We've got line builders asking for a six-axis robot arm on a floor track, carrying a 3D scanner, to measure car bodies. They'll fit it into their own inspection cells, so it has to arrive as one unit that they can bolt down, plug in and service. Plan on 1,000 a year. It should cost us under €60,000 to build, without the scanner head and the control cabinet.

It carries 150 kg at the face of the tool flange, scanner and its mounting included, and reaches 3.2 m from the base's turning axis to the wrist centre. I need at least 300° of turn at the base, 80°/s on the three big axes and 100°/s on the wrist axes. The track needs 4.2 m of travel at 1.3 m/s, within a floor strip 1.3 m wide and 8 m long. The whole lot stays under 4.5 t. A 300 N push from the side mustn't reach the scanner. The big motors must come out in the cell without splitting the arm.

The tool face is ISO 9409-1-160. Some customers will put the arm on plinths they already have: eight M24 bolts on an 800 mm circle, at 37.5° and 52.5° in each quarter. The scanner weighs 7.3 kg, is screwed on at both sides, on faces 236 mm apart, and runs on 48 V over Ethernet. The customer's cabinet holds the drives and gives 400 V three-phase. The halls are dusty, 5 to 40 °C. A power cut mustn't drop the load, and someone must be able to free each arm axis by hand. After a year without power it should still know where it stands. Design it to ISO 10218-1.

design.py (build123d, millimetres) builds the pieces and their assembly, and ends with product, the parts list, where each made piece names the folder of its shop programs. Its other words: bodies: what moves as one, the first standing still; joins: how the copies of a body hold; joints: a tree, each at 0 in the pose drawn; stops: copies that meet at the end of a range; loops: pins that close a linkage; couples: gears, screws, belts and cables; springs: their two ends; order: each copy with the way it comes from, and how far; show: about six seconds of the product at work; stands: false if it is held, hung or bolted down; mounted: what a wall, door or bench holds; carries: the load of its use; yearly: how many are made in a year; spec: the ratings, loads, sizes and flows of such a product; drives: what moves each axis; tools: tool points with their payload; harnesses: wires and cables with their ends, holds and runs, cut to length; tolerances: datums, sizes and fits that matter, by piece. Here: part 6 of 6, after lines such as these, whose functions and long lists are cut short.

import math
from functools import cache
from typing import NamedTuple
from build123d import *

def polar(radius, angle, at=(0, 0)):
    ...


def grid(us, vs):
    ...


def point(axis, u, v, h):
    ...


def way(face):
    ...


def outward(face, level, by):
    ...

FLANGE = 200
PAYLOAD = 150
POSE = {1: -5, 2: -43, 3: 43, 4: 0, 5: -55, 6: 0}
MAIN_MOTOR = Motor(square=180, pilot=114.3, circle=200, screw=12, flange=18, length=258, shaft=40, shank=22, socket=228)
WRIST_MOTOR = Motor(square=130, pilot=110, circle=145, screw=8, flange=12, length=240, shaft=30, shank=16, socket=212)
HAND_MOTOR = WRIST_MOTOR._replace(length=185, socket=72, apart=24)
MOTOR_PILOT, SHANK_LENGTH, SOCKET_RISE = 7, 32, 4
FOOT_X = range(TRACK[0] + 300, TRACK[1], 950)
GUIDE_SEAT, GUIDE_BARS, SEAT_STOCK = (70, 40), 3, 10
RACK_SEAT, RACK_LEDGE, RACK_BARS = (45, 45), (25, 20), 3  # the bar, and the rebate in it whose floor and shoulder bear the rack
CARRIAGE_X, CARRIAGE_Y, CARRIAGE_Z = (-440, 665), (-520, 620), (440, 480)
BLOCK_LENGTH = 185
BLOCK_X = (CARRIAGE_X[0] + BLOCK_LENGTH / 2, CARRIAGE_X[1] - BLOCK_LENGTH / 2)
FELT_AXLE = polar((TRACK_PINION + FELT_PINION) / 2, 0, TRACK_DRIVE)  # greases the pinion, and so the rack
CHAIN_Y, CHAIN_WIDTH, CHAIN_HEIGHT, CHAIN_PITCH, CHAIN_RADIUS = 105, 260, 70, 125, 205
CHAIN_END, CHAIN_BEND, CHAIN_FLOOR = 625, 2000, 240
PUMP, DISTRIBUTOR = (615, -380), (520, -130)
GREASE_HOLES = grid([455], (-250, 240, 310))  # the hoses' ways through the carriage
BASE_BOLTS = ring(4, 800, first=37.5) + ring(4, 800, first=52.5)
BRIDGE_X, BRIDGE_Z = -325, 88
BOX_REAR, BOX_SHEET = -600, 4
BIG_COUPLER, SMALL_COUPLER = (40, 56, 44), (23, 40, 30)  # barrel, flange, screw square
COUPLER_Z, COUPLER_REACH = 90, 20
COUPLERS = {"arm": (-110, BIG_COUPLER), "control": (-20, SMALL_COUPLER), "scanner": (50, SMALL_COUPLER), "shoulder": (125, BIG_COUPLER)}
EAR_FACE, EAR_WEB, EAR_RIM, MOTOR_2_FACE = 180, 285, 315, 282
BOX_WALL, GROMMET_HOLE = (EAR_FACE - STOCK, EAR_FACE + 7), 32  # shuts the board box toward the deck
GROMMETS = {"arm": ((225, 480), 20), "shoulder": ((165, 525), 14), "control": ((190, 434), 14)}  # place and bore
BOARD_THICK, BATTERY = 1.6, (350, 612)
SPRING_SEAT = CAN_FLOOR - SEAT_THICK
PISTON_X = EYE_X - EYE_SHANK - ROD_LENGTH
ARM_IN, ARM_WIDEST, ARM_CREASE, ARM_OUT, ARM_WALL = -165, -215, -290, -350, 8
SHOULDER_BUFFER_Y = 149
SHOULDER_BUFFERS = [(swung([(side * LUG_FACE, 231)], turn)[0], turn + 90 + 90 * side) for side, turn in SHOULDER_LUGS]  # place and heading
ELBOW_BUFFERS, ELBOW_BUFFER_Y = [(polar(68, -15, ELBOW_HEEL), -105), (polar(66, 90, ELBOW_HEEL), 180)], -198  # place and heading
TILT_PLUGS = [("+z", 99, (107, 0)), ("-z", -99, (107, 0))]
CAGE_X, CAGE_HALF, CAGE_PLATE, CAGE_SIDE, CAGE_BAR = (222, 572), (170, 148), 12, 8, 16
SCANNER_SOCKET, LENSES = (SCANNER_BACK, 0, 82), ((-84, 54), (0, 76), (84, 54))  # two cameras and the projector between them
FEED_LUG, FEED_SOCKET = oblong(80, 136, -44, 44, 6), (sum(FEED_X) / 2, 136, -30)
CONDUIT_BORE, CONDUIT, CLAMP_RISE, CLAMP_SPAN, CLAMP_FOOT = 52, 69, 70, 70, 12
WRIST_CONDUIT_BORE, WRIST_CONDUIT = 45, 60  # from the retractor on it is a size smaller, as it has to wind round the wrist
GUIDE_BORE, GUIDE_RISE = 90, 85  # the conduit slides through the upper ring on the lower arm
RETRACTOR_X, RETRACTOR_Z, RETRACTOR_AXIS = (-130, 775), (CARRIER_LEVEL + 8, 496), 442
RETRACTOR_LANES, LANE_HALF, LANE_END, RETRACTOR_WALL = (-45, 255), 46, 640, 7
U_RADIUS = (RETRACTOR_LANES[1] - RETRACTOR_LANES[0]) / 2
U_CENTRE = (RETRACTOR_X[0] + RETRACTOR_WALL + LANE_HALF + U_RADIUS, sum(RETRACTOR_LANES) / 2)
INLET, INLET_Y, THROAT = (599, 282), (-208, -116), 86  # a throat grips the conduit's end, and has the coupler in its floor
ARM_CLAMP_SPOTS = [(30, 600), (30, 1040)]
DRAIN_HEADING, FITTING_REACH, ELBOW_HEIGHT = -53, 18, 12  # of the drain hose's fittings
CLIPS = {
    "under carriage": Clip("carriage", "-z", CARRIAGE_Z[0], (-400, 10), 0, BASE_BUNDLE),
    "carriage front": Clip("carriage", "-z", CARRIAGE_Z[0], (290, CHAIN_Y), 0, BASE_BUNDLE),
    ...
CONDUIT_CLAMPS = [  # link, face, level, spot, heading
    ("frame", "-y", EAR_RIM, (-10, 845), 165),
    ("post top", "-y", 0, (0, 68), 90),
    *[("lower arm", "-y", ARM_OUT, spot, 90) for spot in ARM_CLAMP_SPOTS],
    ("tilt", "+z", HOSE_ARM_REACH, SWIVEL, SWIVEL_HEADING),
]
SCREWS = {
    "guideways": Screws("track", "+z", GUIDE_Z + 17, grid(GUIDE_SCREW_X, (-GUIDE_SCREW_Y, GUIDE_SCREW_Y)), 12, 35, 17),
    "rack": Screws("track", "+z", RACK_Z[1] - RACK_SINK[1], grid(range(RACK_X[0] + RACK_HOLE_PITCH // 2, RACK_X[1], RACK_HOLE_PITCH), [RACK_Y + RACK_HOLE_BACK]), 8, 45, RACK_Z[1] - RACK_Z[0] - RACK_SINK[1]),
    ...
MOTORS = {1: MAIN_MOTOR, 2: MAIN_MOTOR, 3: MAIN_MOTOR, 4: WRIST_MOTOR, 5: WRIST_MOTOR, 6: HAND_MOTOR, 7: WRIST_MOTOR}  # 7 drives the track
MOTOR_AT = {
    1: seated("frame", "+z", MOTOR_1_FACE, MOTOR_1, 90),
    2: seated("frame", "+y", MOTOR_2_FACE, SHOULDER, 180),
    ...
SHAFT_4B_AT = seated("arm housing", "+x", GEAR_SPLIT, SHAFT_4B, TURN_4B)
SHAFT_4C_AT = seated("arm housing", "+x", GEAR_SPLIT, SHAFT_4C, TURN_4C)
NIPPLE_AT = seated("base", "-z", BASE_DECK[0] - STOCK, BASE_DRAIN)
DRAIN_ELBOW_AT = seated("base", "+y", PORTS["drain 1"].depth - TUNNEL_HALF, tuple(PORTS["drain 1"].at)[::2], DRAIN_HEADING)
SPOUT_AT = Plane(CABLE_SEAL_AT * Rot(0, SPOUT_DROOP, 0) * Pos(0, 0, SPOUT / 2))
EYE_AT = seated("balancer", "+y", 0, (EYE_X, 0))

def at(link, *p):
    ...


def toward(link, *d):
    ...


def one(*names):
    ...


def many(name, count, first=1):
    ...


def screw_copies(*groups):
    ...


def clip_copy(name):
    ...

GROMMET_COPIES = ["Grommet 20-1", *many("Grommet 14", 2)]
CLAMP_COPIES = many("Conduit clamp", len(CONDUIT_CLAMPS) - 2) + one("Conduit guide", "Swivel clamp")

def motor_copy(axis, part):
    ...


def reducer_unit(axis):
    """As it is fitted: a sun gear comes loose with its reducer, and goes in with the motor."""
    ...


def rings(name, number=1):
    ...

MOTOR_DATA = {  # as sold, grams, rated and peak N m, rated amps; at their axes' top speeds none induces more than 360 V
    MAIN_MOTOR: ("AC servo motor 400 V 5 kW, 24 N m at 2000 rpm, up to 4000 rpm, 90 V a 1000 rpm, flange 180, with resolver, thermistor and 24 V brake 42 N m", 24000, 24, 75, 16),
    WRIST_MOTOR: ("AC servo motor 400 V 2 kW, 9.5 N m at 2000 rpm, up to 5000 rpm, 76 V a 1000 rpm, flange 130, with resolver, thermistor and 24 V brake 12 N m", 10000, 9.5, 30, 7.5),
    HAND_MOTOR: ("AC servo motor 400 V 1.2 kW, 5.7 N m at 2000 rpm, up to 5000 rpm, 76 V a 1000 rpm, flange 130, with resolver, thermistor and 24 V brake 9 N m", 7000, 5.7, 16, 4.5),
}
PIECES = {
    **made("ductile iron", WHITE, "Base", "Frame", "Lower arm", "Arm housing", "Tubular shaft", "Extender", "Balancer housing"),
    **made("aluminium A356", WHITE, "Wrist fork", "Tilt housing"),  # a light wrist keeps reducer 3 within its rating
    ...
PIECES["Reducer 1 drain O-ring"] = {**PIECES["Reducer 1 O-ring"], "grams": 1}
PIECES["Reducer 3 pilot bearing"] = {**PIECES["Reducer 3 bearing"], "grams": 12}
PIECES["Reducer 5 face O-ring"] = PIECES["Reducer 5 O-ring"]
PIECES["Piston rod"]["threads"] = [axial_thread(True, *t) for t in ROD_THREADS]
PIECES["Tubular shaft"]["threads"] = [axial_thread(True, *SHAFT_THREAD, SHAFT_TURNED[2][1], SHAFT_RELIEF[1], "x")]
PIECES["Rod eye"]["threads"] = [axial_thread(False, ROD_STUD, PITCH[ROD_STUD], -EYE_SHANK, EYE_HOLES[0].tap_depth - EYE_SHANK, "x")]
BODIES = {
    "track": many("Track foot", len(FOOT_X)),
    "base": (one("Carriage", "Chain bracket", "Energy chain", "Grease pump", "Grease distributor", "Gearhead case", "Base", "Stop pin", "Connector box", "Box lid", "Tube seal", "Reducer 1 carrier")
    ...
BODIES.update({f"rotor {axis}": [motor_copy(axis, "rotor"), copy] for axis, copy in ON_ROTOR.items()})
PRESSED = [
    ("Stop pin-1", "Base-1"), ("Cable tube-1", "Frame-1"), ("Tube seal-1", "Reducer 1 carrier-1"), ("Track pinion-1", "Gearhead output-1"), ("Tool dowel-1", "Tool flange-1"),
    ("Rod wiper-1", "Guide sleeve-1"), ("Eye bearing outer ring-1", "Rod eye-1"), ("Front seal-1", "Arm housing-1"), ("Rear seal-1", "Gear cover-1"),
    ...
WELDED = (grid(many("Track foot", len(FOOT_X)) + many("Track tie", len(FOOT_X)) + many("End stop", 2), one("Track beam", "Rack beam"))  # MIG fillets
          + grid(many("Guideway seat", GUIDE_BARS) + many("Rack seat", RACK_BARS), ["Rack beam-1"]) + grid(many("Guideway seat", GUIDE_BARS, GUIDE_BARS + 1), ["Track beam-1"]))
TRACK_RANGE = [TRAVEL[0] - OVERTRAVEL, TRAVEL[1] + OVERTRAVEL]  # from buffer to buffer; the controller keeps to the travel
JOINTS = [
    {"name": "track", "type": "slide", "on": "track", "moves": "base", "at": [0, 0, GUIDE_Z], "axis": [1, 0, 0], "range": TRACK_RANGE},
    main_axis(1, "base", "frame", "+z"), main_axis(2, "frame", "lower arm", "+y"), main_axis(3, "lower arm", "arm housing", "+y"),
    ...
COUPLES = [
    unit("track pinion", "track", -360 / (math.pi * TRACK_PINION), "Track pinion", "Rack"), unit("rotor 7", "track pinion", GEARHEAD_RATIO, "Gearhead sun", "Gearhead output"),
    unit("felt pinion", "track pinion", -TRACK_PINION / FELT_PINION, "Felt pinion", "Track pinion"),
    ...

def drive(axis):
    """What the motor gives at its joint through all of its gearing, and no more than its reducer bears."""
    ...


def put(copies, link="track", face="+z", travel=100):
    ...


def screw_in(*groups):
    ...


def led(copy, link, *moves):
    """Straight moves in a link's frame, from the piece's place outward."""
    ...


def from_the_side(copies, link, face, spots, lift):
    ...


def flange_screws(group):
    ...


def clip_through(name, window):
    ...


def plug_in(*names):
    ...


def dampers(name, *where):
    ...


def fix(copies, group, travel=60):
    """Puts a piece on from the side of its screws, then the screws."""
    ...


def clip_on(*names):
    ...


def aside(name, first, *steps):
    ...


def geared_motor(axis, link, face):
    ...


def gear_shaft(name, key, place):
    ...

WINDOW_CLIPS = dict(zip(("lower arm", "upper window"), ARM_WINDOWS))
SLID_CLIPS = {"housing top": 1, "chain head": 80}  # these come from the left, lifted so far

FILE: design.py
CHEEK_CLIPS = ("cable cheek", "cable drum")
OPEN_CLIPS = [name for name in CLIPS if name not in (*WINDOW_CLIPS, *SLID_CLIPS, *CHEEK_CLIPS, "wrist neck", "hose arm")]
ORDER = [
    {"put": many("Track foot", len(FOOT_X))}, put("Track beam-1"), put(many("Track tie", len(FOOT_X)) + many("End stop", 2), face="+y"), put("Rack beam-1", face="+y", travel=350),
    *[put(copy) for copy in many("Guideway seat", 2 * GUIDE_BARS)], *[put(copy, face="+y") for copy in many("Rack seat", RACK_BARS)],
    *fix("Rack-1", "rack"), *fix(many("Guideway", 2), "guideways"), *screw_in("track earth"), *fix("Chain tray-1", "tray", 200),
    put(many("Roller block", 4), face="-x", travel=3650), *[put([f"Track buffer-{k}", f"Buffer plunger-{k}"], face=face, travel=40) for k, face in enumerate(("+x", "-x"), 1)],
    aside("carriage", "Carriage-1", put("Striker-1", face="-z"), *screw_in("striker"), put(many("Large dowel", 2, 5), travel=70),
          put(one("Felt pinion axle", "Felt pinion"), face="-z", travel=30)),
    *fix("@carriage", "roller blocks", 250), *fix(many("Robot pad", 2), "pads"), put(many("Large dowel", 4), travel=70), put(many("Base sleeve", 2), travel=20),
    # The pinion, 135.3 over its teeth, passes the carriage's bore but not the mesh ring's, so the ring goes on the gearhead first
    aside("gearhead", one("Gearhead case", "Gearhead output"), put("Mesh ring-1", face="-z", travel=220), put("Track pinion-1", face="-z", travel=50), *fix("Pinion washer-1", "track pinion")),
    *fix("@gearhead", "gearhead", 280), geared_motor(7, "carriage", "-z"), *fix("@motor 7", "motor 7", 110),
    *fix("Chain bracket-1", "chain bracket"), {"put": one("Energy chain", "Chain lower run"), "in_place": "threaded"}, *screw_in("chain foot", "chain head"),
    *fix("Grease pump-1", "pump"), *fix("Grease distributor-1", "distributor"),

    aside("reducer 1", reducer_unit(1) + one("Reducer 1 drain O-ring"), *fix("Centre wheel-1", "centre wheel")),
    aside("base", "Base-1", put("Stop pin-1", travel=50), *plug_in("drain 1"), put("Drain nipple-1", face="-z", travel=15), put("Drain elbow-1", face="+y", travel=15)),
    aside("foot", "Frame-1", put("Cable tube-1", travel=260), *fix("@reducer 1", "case 1", 240), put("Tube seal-1", face="-z", travel=40), *fix("@base", "output 1", 180)),
    put("@foot"), *from_the_side(many("Base washer", 8), "base", "+z", BASE_BOLTS, 10), *from_the_side(many("Base bolt", 8), "base", "+z", BASE_BOLTS, 105),
    put("Connector box-1", "base", "-x"), *screw_in("box right", "box left", "base earth"), *fix(many("Power socket", 2) + many("Signal socket", 2), "couplers", 30),
    geared_motor(1, "frame", "-z"), *fix("@motor 1", "motor 1", 90), *plug_in("fill 1", "neck 1"), *fix("Harness bracket-1", "harness bracket"),
    put(GROMMET_COPIES, "frame", "-y", 20), *fix(reducer_unit(2), "case 2", 190),
    aside("eye", "Rod eye-1", put(rings("Eye bearing"), "balancer", "+y", 40), put("Eye circlip-1", "balancer", "+y", 20), put("Eye spacer-1", "balancer", "-y", 20), put("Eye spacer-2", "balancer", "+y", 20)),
    aside("lower arm", "Lower arm-1", *dampers("Shoulder damper", "lower arm", SHOULDER_BUFFERS, SHOULDER_BUFFER_Y),
          put("@eye", "balancer", "-x", 200), put("Eye pin-1", "frame", "-y", 380), *fix("Eye washer-1", "eye pin", 200)),
    *fix("@lower arm", "output 2", 120), geared_motor(2, "frame", "-y"), *fix("@motor 2", "motor 2", 230), *plug_in("drain 2", "level 2", "fill 2"),

    aside("guide", "Guide sleeve-1", put("Rod bush-1", "balancer", "-x", 50), put("Rod bush-2", "balancer", "+x", 60), put("Rod wiper-1", "balancer", "+x", 20)),
    # The balancer is shut under a press. A press tool, screwed to the lid, then holds the rod out through the lid's window until it is screwed into the eye and the pivot pins are in
    aside("balancer", "Balancer housing-1", put("Pivot bush-1", "balancer", "-y", 30), put("Pivot bush-2", "balancer", "+y", 30), *fix("@guide", "guide sleeve", 110), put("Spring seat-1", "balancer", "-x", 520),
          put(one("Outer spring", "Middle spring", "Inner spring"), "balancer", "-x", 520), put("Piston rod-1", "balancer", "+x", 560), put("Piston-1", "balancer", "-x", 130),
          put("Piston nut-1", "balancer", "-x"), *fix("Balancer lid-1", "balancer lid")),
    put("@balancer", "balancer", "-x", 700), *fix("Pivot pin-1", "right pivot", 90), *fix("Pivot pin-2", "left pivot", 90),
    put("Eye set screw-1", "balancer", "-z", 25), *fix("Balancer cap-1", "balancer cap"),

    gear_shaft("first", "Key-1", SHAFT_4B_AT), gear_shaft("second", "Large key-1", SHAFT_4C_AT), geared_motor(4, "arm housing", "-x"),
    aside("gear cover", "Gear cover-1", *[put(copies, "arm housing", "+x", 20) for copies in (
        "Rear seal-1", one("First shim", "Second shim"), "First bearing outer ring-2", "Second bearing outer ring-2")]),
    aside("upper arm", "Arm housing-1", put(rings("Front bearing"), "forearm", "+x"), put("Front seal-1", "forearm", "+x", 30), put("Tubular shaft-1", "forearm", "+x", 460),
          put(rings("Rear bearing"), "forearm", "-x", 120), put("Lock nut-1", "forearm", "-x"),
          *[put(f"{name} bearing outer ring-1", "forearm", "-x") for name in ("First", "Second")],
          *fix("Wheel 4-1", "wheel 4", 100), put(many("Dowel", 6), "forearm", "-x"), put("@first shaft", "forearm", "-x"), put("@second shaft", "forearm", "-x"),
          put(["First bearing inner ring-2", "Second bearing inner ring-2"], "forearm", "-x"), *fix("@gear cover", "gear cover"), *fix("@motor 4", "motor 4", 80),
          *fix(reducer_unit(3) + one("Reducer 3 pilot bearing"), "case 3", 350),
          *plug_in("drain 3", "fill 3", "drain 4", "fill 4"), *dampers("Damper", "arm housing", ELBOW_BUFFERS, ELBOW_BUFFER_Y)),
    put("@upper arm", "arm housing", "+y"), *screw_in("output 3"), geared_motor(3, "arm housing", "-y"), *fix("@motor 3", "motor 3", 290), *fix("Elbow bracket-1", "elbow bracket", 120),
    put("Extender-1", "forearm", "+x"), *flange_screws("extender rear"),

    *fix("Battery-1", "battery", 70), aside("boards", "Board lid-1", *fix("Measuring board-1", "measuring board"), *fix("Brake board-1", "brake board"), put("Button seal-1", "frame", "+y", 10)),
    *fix("Hose plate-1", "hose plate"), *fix("Hose post-1", "hose post"), *fix("Retractor carrier-1", "carrier"), *fix("Cable lid-1", "cable lid"),
    *[step for k, copy in enumerate(CLAMP_COPIES[:-1], 1) for step in fix(copy, f"clamp {k}", 30)],
    # The harnesses are drawn in while the forearm's front is open. The clips go in round them, and are screwed down last.
    *[clip_through(*pair) for pair in WINDOW_CLIPS.items()], *[led(clip_copy(name), CLIPS[name].link, (0, 0, lift), (0, 250, 0)) for name, lift in SLID_CLIPS.items()], *clip_on(*OPEN_CLIPS),

    geared_motor(6, "tilt", "+x"),
    aside("tilt", "Tilt housing-1", *fix(reducer_unit(6), "case 6", 90), *fix("@motor 6", "motor 6", 260), *fix("Motor cap-1", "motor cap"),
          *[put(f"Small oil plug-{k}", "tilt", plug[0], 15) for k, plug in enumerate(TILT_PLUGS, 1)]), geared_motor(5, "wrist", "-y"),
    *[aside(f"idler {k}", f"Idler-{k}", put(rings("Bearing 6204", k), "wrist", "-y", 20)) for k in (1, 2)],
    aside("wrist", "Wrist fork-1", put("@tilt", "wrist", "+x", 320), *fix(reducer_unit(5) + one("Reducer 5 face O-ring"), "case 5", 120), *screw_in("output 5"),
          put(many("Dowel", 4, 8), "wrist", "-y", 70), put(many("Wrist dowel", 6), "wrist", "-y", 100), put(rings("Support bearing"), "wrist", "+y", 70),
          *fix("Trunnion-1", "trunnion", 90), *fix("@motor 5", "motor 5", 380), put("Wheel 5-1", "wrist", "-y", 20), put("@idler 1", "wrist", "-y", 20), put("@idler 2", "wrist", "-y", 20),
          *fix(many("Idler stud", 2), "idler studs", 30), *fix("Wrist gear cover-1", "gear cheek"), *plug_in("drain 5", "fill 5"),
          # The harness is pulled 300 out of the extender, to the wrist on its hoist. At the open neck motor 5 is plugged and the clip is shut; the harness is drawn back as the wrist goes on.
          *fix("Wrist bracket-1", "wrist bracket"), *fix(clip_copy("wrist neck"), "clip wrist neck", 15)),
    put("@wrist", "wrist", "+x"), *flange_screws("extender front"), *fix(many("Ring stay", 2), "ring stays"), aside("flange", "Tool flange-1", put("Dowel-7", "tool", "-x", 20)), *fix("@flange", "output 6"),
    aside("feed-through", one("Feed-through housing", "Feed-through hub"), put("Adapter dowel-1", "tool", "+x", 25), *fix("Hose arm-1", "hose arm"), *fix("Swivel clamp-1", "clamp 5", 30)),
    put("Tool dowel-1", "tool", "+x", 20), put("@feed-through", "tool", "+x", 50), *screw_in("feed-through top", "feed-through bottom"),

    *clip_on(*CHEEK_CLIPS, "hose arm"), put("Cable seal-1", "arm housing", "-x", 20), *screw_in(*[f"clip {name}" for name in CLIPS if name not in ("wrist neck", "elbow axis", "hose arm")]),
    led(screw_copies("clip elbow axis")[0], "lower arm", (-50, 0, 0), (0, -350, 0)),
    *fix(one("Retractor", "Retractor inlet"), "retractor"), *screw_in("retractor below", "clip hose arm"), *fix("Cage plate-1", "tool"),
    aside("scanner", one("Scanner", "Scanner cooler", "Scanner shade"), *fix("Scanner stay-1", "scanner right"), *fix("Scanner stay-2", "scanner left")),
    *fix("Cage side-1", "cage top"), put("@scanner", "tool", "-z"), put(many("Cage rail", 4), "tool", "-z"), *screw_in("stays top", "rails top"),
    *fix("Cage side-2", "cage bottom"), *screw_in("stays bottom", "rails bottom"),
    *fix("@boards", "board lid"), *fix("Wrist cable cover-1", "cable cheek"), *fix("Window cover-1", "window cover"), *fix("Box lid-1", "box lid"),
]

BRAKE_AMPS = {MAIN_MOTOR: 0.8, WRIST_MOTOR: 0.5, HAND_MOTOR: 0.5}
BRAKE_PINS = {1: ("J2", 1, 3), 2: ("J2", 2, 4), **{axis: ("J3", axis - 2, axis + 2) for axis in (3, 4, 5, 6)}}  # on the brake board
RESOLVER_PLUGS = {1: ("J2", 9), 3: ("J3", 10), 5: ("J4", 11)}  # on the measuring board: an axis and the next, pins in a row


def resolver_nets(axis):
    """Four twisted pairs, and the screen."""
    return [f"{winding}_{end}" for winding in ("EXC", f"SIN{axis}", f"COS{axis}") for end in "PN"] + [f"PTC{axis - 1}", f"PTC{axis}", "GND"]


# Rails, all from the cabinet, which is left out:
#   400 V three-phase from one servo drive for each motor: 16 A (50 A peak) on 2.5 mm2 for axes 1 to 3, 7.5 and 4.5 A (24 and 13 A peak) on 1 mm2 for axes 4 to 6 and the track.
#   In the floor's bundle they are 6 and 1.5 mm2. These cables are screened, and their screens are earthed at both ends.
#   24 V, 4 A for the brakes: RELEASE through the brake contactor, HAND for the buttons; the brake board feeds each brake on 2 x 0.5. The track's brake has its own pair.
#   HAND is live only with the cabinet's key switch at hand release, and for a test pulse before each start, when CHECK reads back the two transistors in series between it and each coil.
#   24 V, 0.5 A and RS-485 for the measuring board, which reads each resolver and thermistor on four screened pairs; its battery gives 3.6 V.
#   The track's drive reads its own resolver, and keeps its turn count on a battery of its own.
#   48 V, 1 A over Ethernet for the scanner, through the dress pack.
# The cabinet fuses the brakes at 5 A and the measuring board at 1 A, and each drive limits its motor's current. Every motor has an earth core; base and track have their own 6 mm2.
# The stop buttons and the gate switch are the cell's: on two channels they open the brake contactor, and the drives' contactors once the brakes have shut.
POWER_CABLE = {MAIN_MOTOR: ("4x2.5 screened robot cable", 10.1), WRIST_MOTOR: ("4x1 screened robot cable", 7.5), HAND_MOTOR: ("4x1 screened robot cable", 7.5)}
# A motor has a 630 V power plug for phases, earth and brake, with a two-hole seal, and a signal plug. All are IP67, and their metal shells clamp the screens.
# Inside the wrist the power plug is one size smaller, and both latch as they are pushed on.
OUTSIDE_PLUGS, INSIDE_PLUGS = ("M23 6", "M17 9"), ("M17 6", "M17 9")
COLOURS = ["white", "brown", "green", "yellow", "grey", "pink", "blue", "red", "black", "violet", "orange", "white"]
BUS = [("+24V", 0.3), ("GND", 0.3), ("BUS_A", 0.05), ("BUS_B", 0.05), ("PTC0", 0.01), ("PTC6", 0.01)]
BRAKE_SUPPLY = [("RELEASE", 2), ("0V", 2), ("HAND", 0.8), ("RELEASE", 2), ("0V", 2), ("CHECK", 0.01)]
GREASE_HOSE = ("grey PA12 hose 6x3", 6)  # hard high-pressure tube in ferrule fittings: it works at 89 bar and bursts at 270, and the pump's relief valve opens at 70
DRESS = f"dark blue conduit {CONDUIT_BORE}"
WRIST_DRESS = f"dark blue conduit {WRIST_CONDUIT_BORE}"


def phases(axis):
    return [(f"{phase}{axis}", MOTOR_DATA[MOTORS[axis]][4]) for phase in "UVW"] + [("PE", 0)]


def cable(kind, d, start, end, nets, start_pins=None, end_pins=None):
    pins = [given or range(1, len(nets) + 1) for given in (start_pins, end_pins)]
    return {"kind": kind, "d": d, "from": start, "to": end,
            "cores": [[net, str(a), str(b), "green-yellow" if net == "PE" else COLOURS[k % len(COLOURS)], amps] for k, ((net, amps), a, b) in enumerate(zip(nets, *pins))]}


def motor_cables(axis, power, brake, signal):
    """Each source is (end, its pins). In the power plug, pins 1 to 4 are the phases and earth, and 5 and 6 the brake."""
    amps = BRAKE_AMPS[MOTORS[axis]]
    return [cable(*POWER_CABLE[MOTORS[axis]], power[0], f"power {axis}", phases(axis), power[1]),
            cable("2x0.5 robot cable", 5, brake[0], f"power {axis}", [(f"BRAKE{axis}", amps), ("0V", amps)], brake[1], (5, 6)),
            cable("8x0.14 screened robot cable, twisted pairs, with drain wire", 6.8, signal[0], f"feedback {axis}", [(net, 0.05) for net in resolver_nets(axis)], signal[1])]


def axis_cables(*axes):
    return [c for k, axis in enumerate(axes) for first in [axis - k % 2]
            for c in motor_cables(axis, ("power", range(4 * k + 1, 17)), ("brakes", BRAKE_PINS[axis][1:]), (f"resolvers {first}", range(RESOLVER_PLUGS[first][1] * (k % 2) + 1, 23)))]


def scanner_cable(start, end):
    return {"kind": "black Cat6 screened robot cable", "d": 8, "from": start, "to": end, "amps": 0.5}


def on_motor(axis, x, y, z):
    """A place near the motor's socket: x out of it, z along the shaft."""
    m = MOTORS[axis]
    return [round(v, 3) for v in (MOTOR_AT[axis] * Pos(m.square / 2 + SOCKET_RISE + x, y, m.socket + z)).position]


def motor_plugs(axis, kinds=OUTSIDE_PLUGS, angled=0):
    """The cables of angled plugs leave toward the motor's rear (1) or its flange (-1)."""
    frame = Plane(MOTOR_AT[axis])
    return {f"{name} {axis}": {"on": motor_copy(axis, "housing"), "by": by, "at": on_motor(axis, 0, side * MOTORS[axis].apart / 2, 0), "out": list(frame.x_dir), "row": list(frame.y_dir),
                               "keyed": "coded insert", **({"exit": list(frame.z_dir * angled)} if angled else {})} for name, by, side in zip(("power", "feedback"), kinds, (-1, 1))}


def base_plug(name, pins, side):
    y, kind = COUPLERS[name]
    number = [n for n in COUPLERS if COUPLERS[n][1] is kind].index(name) + 1
    return {"on": f"{'Power' if kind is BIG_COUPLER else 'Signal'} socket-{number}", "by": f"M{kind[0]} {pins}", "at": at("base", BOX_REAR + side * COUPLER_REACH, y, COUPLER_Z), "out": [side, 0, 0]}


def board_plug(board, ref):
    return {"board": f"{board} board-1", "ref": ref, "keyed": "no two plugs in the board box have the same number of pins"}


def data_plug(copy, link, spot, face, **more):
    return {"on": copy, "by": "M12 8", "at": at(link, *spot), "out": toward(link, face), **more}


def hold(copy, link, face, level, spot, turn, rise):
    return {"by": copy, "at": at(link, *point(face, *spot, outward(face, level, rise))), "along": toward(link, *point(face, *polar(1, turn), 0))}


def clips(*names):
    return {name: {**hold(clip_copy(name), *CLIPS[name][:5], CLIPS[name].d / 2 + 2), "after": screw_copies(f"clip {name}")[-1]} for name in names}


def clamps(*numbers):
    return {f"clamp {k}": hold(CLAMP_COPIES[k - 1], *CONDUIT_CLAMPS[k - 1], CLAMP_RISE) for k in numbers}


def grommet(name):
    return {"by": GROMMET_COPIES[list(GROMMETS).index(name)], "at": at("frame", *point("y", *GROMMETS[name][0], sum(BOX_WALL) / 2)), "along": toward("frame", "-y")}


def earth(name, out):
    """A ring terminal under its own screw, on bare metal."""
    s = SCREWS[name]
    return {"on": screw_copies(name)[0], "by": "ring M8", "at": at(s.link, *point(s.face, *s.spots[0], outward(s.face, s.level, -s.grip))), "out": toward(s.link, *out), "row": toward(s.link, s.face)}


def breakout(link, spot, along):
    return {"at": at(link, *spot), "along": toward(link, *along)}


def via(link, *spots):
    return [at(link, *spot) for spot in spots]


def tied(*run):
    return {"via": list(run), "cover": "ties"}


def to_motor(start, axis, lengths, *points):
    return [tied(start, lengths[0], *points, f"power {axis}"), [start, lengths[1], *points, f"feedback {axis}"]]


def fitting(copy, spot, face, **more):
    return {"on": copy, "by": "fitting", "at": list(spot), "out": list(way(face)), **more}


def hose(name, start, end, *run, kind=GREASE_HOSE, after=None):
    return {"name": name, "after": after or LAID_AFTER, "ends": {"in": start, "out": end}, "holds": clips(*[stop for stop in run if isinstance(stop, str)]), "runs": [["in", *run, "out"]],
            "cables": [{"kind": kind[0], "d": kind[1], "from": "in", "to": "out"}]}


def outlet(x, side):
    return fitting("Grease distributor-1", (DISTRIBUTOR[0] + x, DISTRIBUTOR[1] + 25 * side, CARRIAGE_Z[1] + 182), {-1: "-y", 0: "+x", 1: "+y"}[side])


def block_inlet(number):
    return fitting(f"Roller block-{number}", (BLOCK_X[1 - number % 2] + BLOCK_LENGTH / 2, 470 if number < 3 else -470, 420), "+x")


LAID_AFTER, RETRACTOR_ON = clip_copy(OPEN_CLIPS[-1]), screw_copies("retractor below")[-1]
RETRACTOR_U = [(*spot, RETRACTOR_AXIS) for spot in grid((560, 316), RETRACTOR_LANES[1:]) + [polar(U_RADIUS, a, U_CENTRE) for a in range(90, 271, 45)] + grid((316, 560, 720), RETRACTOR_LANES[:1])]
ELBOW_ARCH = [(135, -465, -50), (140, -535, 5), (200, -610, 45), (300, -650, 60), (430, -590, 85), (555, -405, 170)]
WRIST_RUN, WRIST_LOOP = 3465, [(890, -5, 520), (980, 220, 550), (1080, 475, 665), (1205, 685, 680), (1395, 800, 640), (1515, 685, 700), (1520, 475, 720)]
CHAIN_RUN = round(2 * (CHAIN_BEND - CLIPS["chain head"].spot[0]) + math.pi * CHAIN_RADIUS)
HARNESSES = [
    {"name": "Arm", "after": LAID_AFTER,
     "ends": {"power": base_plug("arm", 16, 1), "brakes": board_plug("Brake", "J3"), "resolvers 3": board_plug("Measuring", "J3"), "resolvers 5": board_plug("Measuring", "J4"),
              **motor_plugs(3), **motor_plugs(4, angled=1), **motor_plugs(5, INSIDE_PLUGS, angled=-1), **motor_plugs(6, INSIDE_PLUGS)},
     "holds": {**clips("arm in base", "arm on deck", "shoulder bracket", "lower arm", "upper window", "elbow axis", "housing top", "housing drum", "gear case", "wrist neck", *CHEEK_CLIPS),
               "boards": grommet("arm"), "elbow": breakout("arm housing", (245, 165, 215), (0, 0.2, -1)),
               "seal": {"by": "Cable seal-1", "at": list(SPOUT_AT.origin), "along": list(SPOUT_AT.z_dir), "after": "Cable seal-1"}},
     "runs": [["power", 180, "arm in base", 860, *via("base", (-120, -35, 66), (-15, -22, 140), (0, -20, 280), (5, -25, 400)), *via("frame", (35, -90, 452)), "arm on deck"],
              tied("brakes", 228, "boards"), ["resolvers 3", 220, "boards"], ["resolvers 5", 222, "boards"],
              tied("boards", 425, *via("frame", (185, 30, 460), (70, -70, 435)), "arm on deck", 310, *via("frame", (62, -280, 435), (100, -365, 482)), "shoulder bracket"),
              ["shoulder bracket", 890, *via("frame", (250, -400, 620), (330, -395, 710)), *via("lower arm", (20, -310, 0), (50, -265, 150), (60, -290, 380)), "lower arm"],
              tied("lower arm", 265, "upper window", 546, *via("lower arm", (0, -300, 1000), (0, -298, 1150), (0, -320, 1220)), "elbow axis"),
              ["elbow axis", 750, *via("arm housing", (0, -435, 85), (70, -425, 210), (185, -315, 280), (245, -165, 305)), "housing top"],
              tied("housing top", 255, *via("arm housing", (242, 90, 312)), "elbow"),
              *to_motor("elbow", 4, (205, 200), *via("arm housing", (228, 175, 283))),
              *to_motor("elbow", 3, (350, 365), *via("arm housing", (250, 230, 90), (230, 310, 10))),
              tied("elbow", 550, *via("arm housing", (205, 110, 0), (110, 55, -125)), "housing drum",
                   222, *via("arm housing", (-108, 50, -94)), "gear case", 358, *via("arm housing", (-270, 42, -38), (-333, 26, -14), (-353, 10, 40), (-334, 0, 98)), "seal"),
              ["seal", 1310, *via("arm housing", (-225, 0, 189), (-150, 0, 200)), *via("forearm", (200, 0, 0), (700, 0, -15)), "wrist neck"],
              *to_motor("wrist neck", 5, (150, 150)),
              ["wrist neck", 450, *via("wrist", (-490, 5, 35), (-430, 45, 82), (-370, 110, 72), (-320, 140, 30)), "cable cheek"],
              ["cable cheek", 1088, *via("wrist", *[point("y", *polar(70, -90 + 45 * k), max(142, 110 + 4 * k)) for k in range(15)]), "cable drum"],
              *to_motor("cable drum", 6, (185, 140), *via("tilt", (-55, 172, -32), (-20, 165, -35)))],
     "cables": axis_cables(3, 4, 5, 6)},
    {"name": "Shoulder", "after": LAID_AFTER,
     "ends": {"power": base_plug("shoulder", 8, 1), "data": base_plug("scanner", 8, 1), "brakes": board_plug("Brake", "J2"), "resolvers 1": board_plug("Measuring", "J2"),
              **motor_plugs(1, angled=1), **motor_plugs(2),
              "retractor": data_plug("Retractor inlet-1", "arm housing", (INLET[0], INLET_Y[0] + THROAT, INLET[1]), "-y", after=RETRACTOR_ON)},
     "holds": {**clips("shoulder in base", "shoulder on ear"), **clamps(1, 2, 3),
               "inlet": {**hold("Retractor inlet-1", "arm housing", "+z", INLET[1], (INLET[0], INLET_Y[0] + 18), 90, 0), "after": RETRACTOR_ON},
               "boards": grommet("shoulder"), "ear": breakout("frame", (-20, 175, 715), (-1, 1, 0.5))},
     "runs": [["power", 185, "shoulder in base"], ["data", 205, "shoulder in base"],
              ["shoulder in base", 870, *via("base", (-120, 30, 66), (-25, 18, 140), (-15, 18, 280), (-10, 22, 400)), *via("frame", (55, 110, 470)), "shoulder on ear", 190, "ear"],
              ["brakes", 228, "boards"], ["resolvers 1", 228, "boards"], tied("boards", 335, *via("frame", (145, 120, 550), (70, 115, 650)), "ear"),
              *to_motor("ear", 1, (290, 290), *via("frame", (-70, 250, 760), (-95, 310, 750))),
              *to_motor("ear", 2, (475, 490), *via("frame", (-35, 280, 735), (10, 440, 765))),
              ["shoulder on ear", 325, *via("frame", (35, 195, 670), (42, 235, 750), (45, 248, 812)), "clamp 1"],
              {"via": ["clamp 1", 750, *via("frame", (-150, 200, 885), (-262, 40, 925), (-315, -160, 875)), "clamp 2",
                       1490, *via("frame", (-307, -410, 700), (-250, -460, 570), (-78, -475, 497), (141, -480, 618)), *via("lower arm", (14, -440, 266)), "clamp 3",
                       1480, *via("lower arm", (ARM_CLAMP_SPOTS[1][0], ARM_OUT - GUIDE_RISE, ARM_CLAMP_SPOTS[1][1])), *via("arm housing", *ELBOW_ARCH), "inlet"], "cover": DRESS},
              ["inlet", 28, "retractor"]],
     "cables": axis_cables(1, 2) + [scanner_cable("data", "retractor")]},
    {"name": "Control", "after": LAID_AFTER,
     "ends": {"control": base_plug("control", 12, 1), "bus": board_plug("Measuring", "J1"), "brakes": board_plug("Brake", "J1")},
     "holds": {**clips("control in base", "control on deck"), "boards": grommet("control")},
     "runs": [["control", 200, "control in base", 820, *via("base", (-100, -5, 62), (12, 5, 140), (22, 10, 280), (25, 12, 400)), *via("frame", (70, 35, 445)), "control on deck", 112, "boards"],
              ["boards", 238, "bus"], ["boards", 220, "brakes"]],
     "cables": [cable("6x0.25 screened robot cable, twisted pairs", 6.1, "control", "bus", BUS), cable("6x0.5 robot cable", 7, "control", "brakes", BRAKE_SUPPLY, range(7, 13))]},
    {"name": "Battery", "after": LAID_AFTER,
     "ends": {"pack": {"on": "Battery-1", "by": "lead", "at": at("frame", BATTERY[0] - 32, EAR_WEB + 22, BATTERY[1]), "out": toward("frame", "-x")}, "board": board_plug("Measuring", "J5")},
     "runs": [{"via": ["pack", 160, *via("frame", (240, EAR_WEB + 15, 600)), "board"], "cover": "twisted"}],
     "wires": [["VBAT", "pack.1", "board.1", "AWG24 red", 0.02], ["GND", "pack.2", "board.2", "AWG24 black", 0.02]]},
    {"name": "Scanner", "after": RETRACTOR_ON,
     "ends": {"retractor": data_plug("Retractor-1", "arm housing", (LANE_END + THROAT, RETRACTOR_LANES[1], RETRACTOR_AXIS), "-x"),
              "feed-through": data_plug("Feed-through housing-1", "tilt", FEED_SOCKET, "+y")},
     "holds": {"leg": hold("Retractor-1", "arm housing", "+z", RETRACTOR_AXIS, (LANE_END + 18, RETRACTOR_LANES[1]), 180, 0), **clamps(5), **clips("hose arm")},
     "runs": [["retractor", 28, "leg"],
              {"via": ["leg", WRIST_RUN, *via("arm housing", *RETRACTOR_U, *WRIST_LOOP), "clamp 5"], "cover": WRIST_DRESS},
              ["clamp 5", 560, *via("tilt", (410, 240, 324), (470, 245, 270), (420, 262, 190), (290, 280, 160), (226, 286, 112)), "hose arm", 165, *via("tilt", (214, 250, -14)), "feed-through"]],
     "cables": [scanner_cable("retractor", "feed-through")]},
    {"name": "Tool", "after": screw_copies("tool")[-1],
     "ends": {"feed-through": data_plug("Feed-through hub-1", "tool", (CAGE_X[0], 0, -10), "+x", exit=toward("tool", "+z")), "scanner": data_plug("Scanner-1", "tool", SCANNER_SOCKET, "-x")},
     "runs": [["feed-through", 130, "scanner"]],
     "cables": [scanner_cable("feed-through", "scanner")]},

    {"name": "Floor", "after": LAID_AFTER,
     "ends": {**{name: base_plug(name, pins, -1) for name, pins in (("arm", 16), ("control", 12), ("scanner", 8), ("shoulder", 8))}, **motor_plugs(7),
              "base earth": earth("base earth", (-1, 0, -2)), "track earth": earth("track earth", (0, 0, -1)),
              "cabinet": {"by": "open", "at": [420, CHAIN_Y, 40], "out": [0, 0, 1]}},  # on through the floor duct
     "holds": {**clips("under carriage", "carriage front", "track motor", "chain head", "chain foot"),
               "rear": breakout("carriage", (-740, 10, 425), (1, 0, 0)), "front": breakout("carriage", (475, CHAIN_Y, 570), (0, 0, 1))},
     "runs": [*[[name, 345, [-790, 0.8 * y, 585], [-825, 0.4 * y, 490], "rear"] for name, (y, _) in COUPLERS.items()],
              ["base earth", 640, [-450, 215, 545], [-640, 205, 530], [-800, 100, 490], "rear"], ["track earth", 260, [420, 230, 100], [420, 140, 110], "cabinet"],
              tied("rear", 345, "under carriage", 702, "carriage front", 300, [410, CHAIN_Y, 432], [468, CHAIN_Y, 490], "front", 187, "chain head"),
              *to_motor("track motor", 7, (460, 470), [300, 514, 540], [220, 523, 690]), tied("track motor", 425, [480, 300, 492], [478, 150, 500], "front"),
              {"via": ["chain head", CHAIN_RUN, "chain foot"], "chain": True, "in": "Energy chain-1"}, tied("chain foot", 370, [470, CHAIN_Y, 235], "cabinet")],
     "wires": [["PE", "cabinet.52", "base earth.1", "6 mm2 flex green-yellow"], ["PE", "cabinet.53", "track earth.1", "6 mm2 flex green-yellow"]],
     "cables": [cable("12x1.5 screened chain cable", 13.4, "cabinet", "arm", [core for axis in (4, 5, 6) for core in phases(axis)], range(5, 17), range(5, 17)),
                *[cable("4x6 screened chain cable", 13.9, "cabinet", end, phases(axis), range(first, 25), range(pin, 9)) for axis, end, first, pin in ((3, "arm", 1, 1), (1, "shoulder", 17, 1), (2, "shoulder", 21, 5))],
                cable("12x0.75 screened chain cable, twisted pairs", 11, "cabinet", "control", BUS + BRAKE_SUPPLY, range(25, 37)),
                *motor_cables(7, ("cabinet", range(37, 41)), ("cabinet", (41, 42)), ("cabinet", range(43, 52))), scanner_cable("cabinet", "scanner")]},
    hose("Grease feed", fitting("Grease pump-1", (PUMP[0] - 44, PUMP[1], CARRIAGE_Z[1] + 40), "-x"), outlet(-50, -1), 350, [480, -350, 570]),
    hose("Right front grease", outlet(120, -1), block_inlet(4), 530, [690, -290, 620], [770, -430, 480]),
    hose("Left front grease", outlet(140, 0), block_inlet(2), 325, [735, -120, 580], "grease line", 540, [740, 380, 440]),
    hose("Right rear grease", outlet(10, -1), block_inlet(3), 395, [505, -235, 600], [*GREASE_HOLES[0], 470], "right grease 1", 485, "right grease 2", 228),
    hose("Left rear grease", outlet(-10, 1), block_inlet(1), 600, [520, 105, 545], [475, 220, 545], [*GREASE_HOLES[1], 470], "left grease 1", 485, "left grease 2", 228),
    hose("Pinion grease", outlet(20, 1), fitting("Felt pinion axle-1", (FELT_AXLE[0] + 10, FELT_AXLE[1], 420), "+x"), 690, [545, 105, 555], [485, 285, 550], [*GREASE_HOLES[2], 470], "pinion grease", 320),
    hose("Oil drain", fitting("Drain nipple-1", (NIPPLE_AT * Pos(0, 0, FITTING_REACH)).position, "-z"),
         fitting("Drain elbow-1", (DRAIN_ELBOW_AT * Pos(FITTING_REACH, 0, ELBOW_HEIGHT)).position, "+x", out=list(Plane(DRAIN_ELBOW_AT).x_dir)),
         350, *via("base", (-160, -95, 58), (BRIDGE_X + 15, -135, 55)), kind=("black PU hose 10x8", 10), after="Drain elbow-1"),
]

product = {
    "name": "Six-axis industrial robot, 150 kg and 3.2 m, on a floor track with a scanner",
    "yearly": 1000,
    "pieces": PIECES,
    "bodies": BODIES,
    "joins": [[*pair, "press"] for pair in PRESSED] + [[*pair, "weld"] for pair in WELDED] + [[copy, "Frame-1", "snap"] for copy in GROMMET_COPIES]
             + [["Eye circlip-1", "Rod eye-1", "snap"], ["Cable seal-1", "Cable lid-1", "snap"], ["Button seal-1", "Board lid-1", "glue"]],
    "joints": JOINTS,
    "loops": [{"between": ["balancer rod", "lower arm"], "at": list(EYE_AT.position), "axis": toward("frame", "+y")}],
    "couples": COUPLES,
    "stops": [{"joint": "track", "at": end, "between": ["Striker-1", f"Buffer plunger-{k}"]} for k, end in enumerate(TRACK_RANGE, 1)],
    "springs": [{"copy": copy, "from": ["balancer rod", at("balancer", PISTON_X, 0, 0)], "to": ["balancer", at("balancer", SPRING_SEAT, 0, 0)]} for copy in one("Outer spring", "Middle spring", "Inner spring")],
    "drives": [drive(axis) for axis in MOTORS],
    "tools": [{"on": "Tool flange-1", "at": at("tool", FLANGE, 0, 0), "payload_kg": PAYLOAD}],  # the scanner and its cage count toward it
    "carries": [{"on": ["Tool flange-1"], "newtons": round(9.81 * PAYLOAD)}],
    # These dowel holes get their last reaming through both pieces, once they are screwed together; the web of wheel 4 is kept from carburising for it.
    "tolerances": {"together": [["Carriage", "Robot pad"], ["Carriage", "Striker"], ["Wheel 4", "Tubular shaft"]]},
    "harnesses": HARNESSES,
    "order": ORDER,
    "stands": False,
    "mounted": many("Track foot", len(FOOT_X)),
    "show": [
        {"move": {"track": 1500, "axis 1": 60, "axis 2": 45, "axis 3": -25, "axis 4": 40, "axis 5": 25, "axis 6": -60}, "seconds": 2},
        {"move": {"track": 0, "axis 1": 85, "axis 2": 55, "axis 3": -20, "axis 4": 0, "axis 5": 20, "axis 6": 0}, "seconds": 2.4},
        {"move": {"track": 800, "axis 1": 110, "axis 2": 50, "axis 3": -55, "axis 4": -50, "axis 5": 135, "axis 6": 90}, "seconds": 1.3},
        {"move": {"track": 0, **{f"axis {k}": 0 for k in POSE}}, "seconds": 1.8},
    ],
    "spec": {"grams": 3345000, "volts": 400, "mates": [["Tool flange-1", "PCD 160"]]},
}
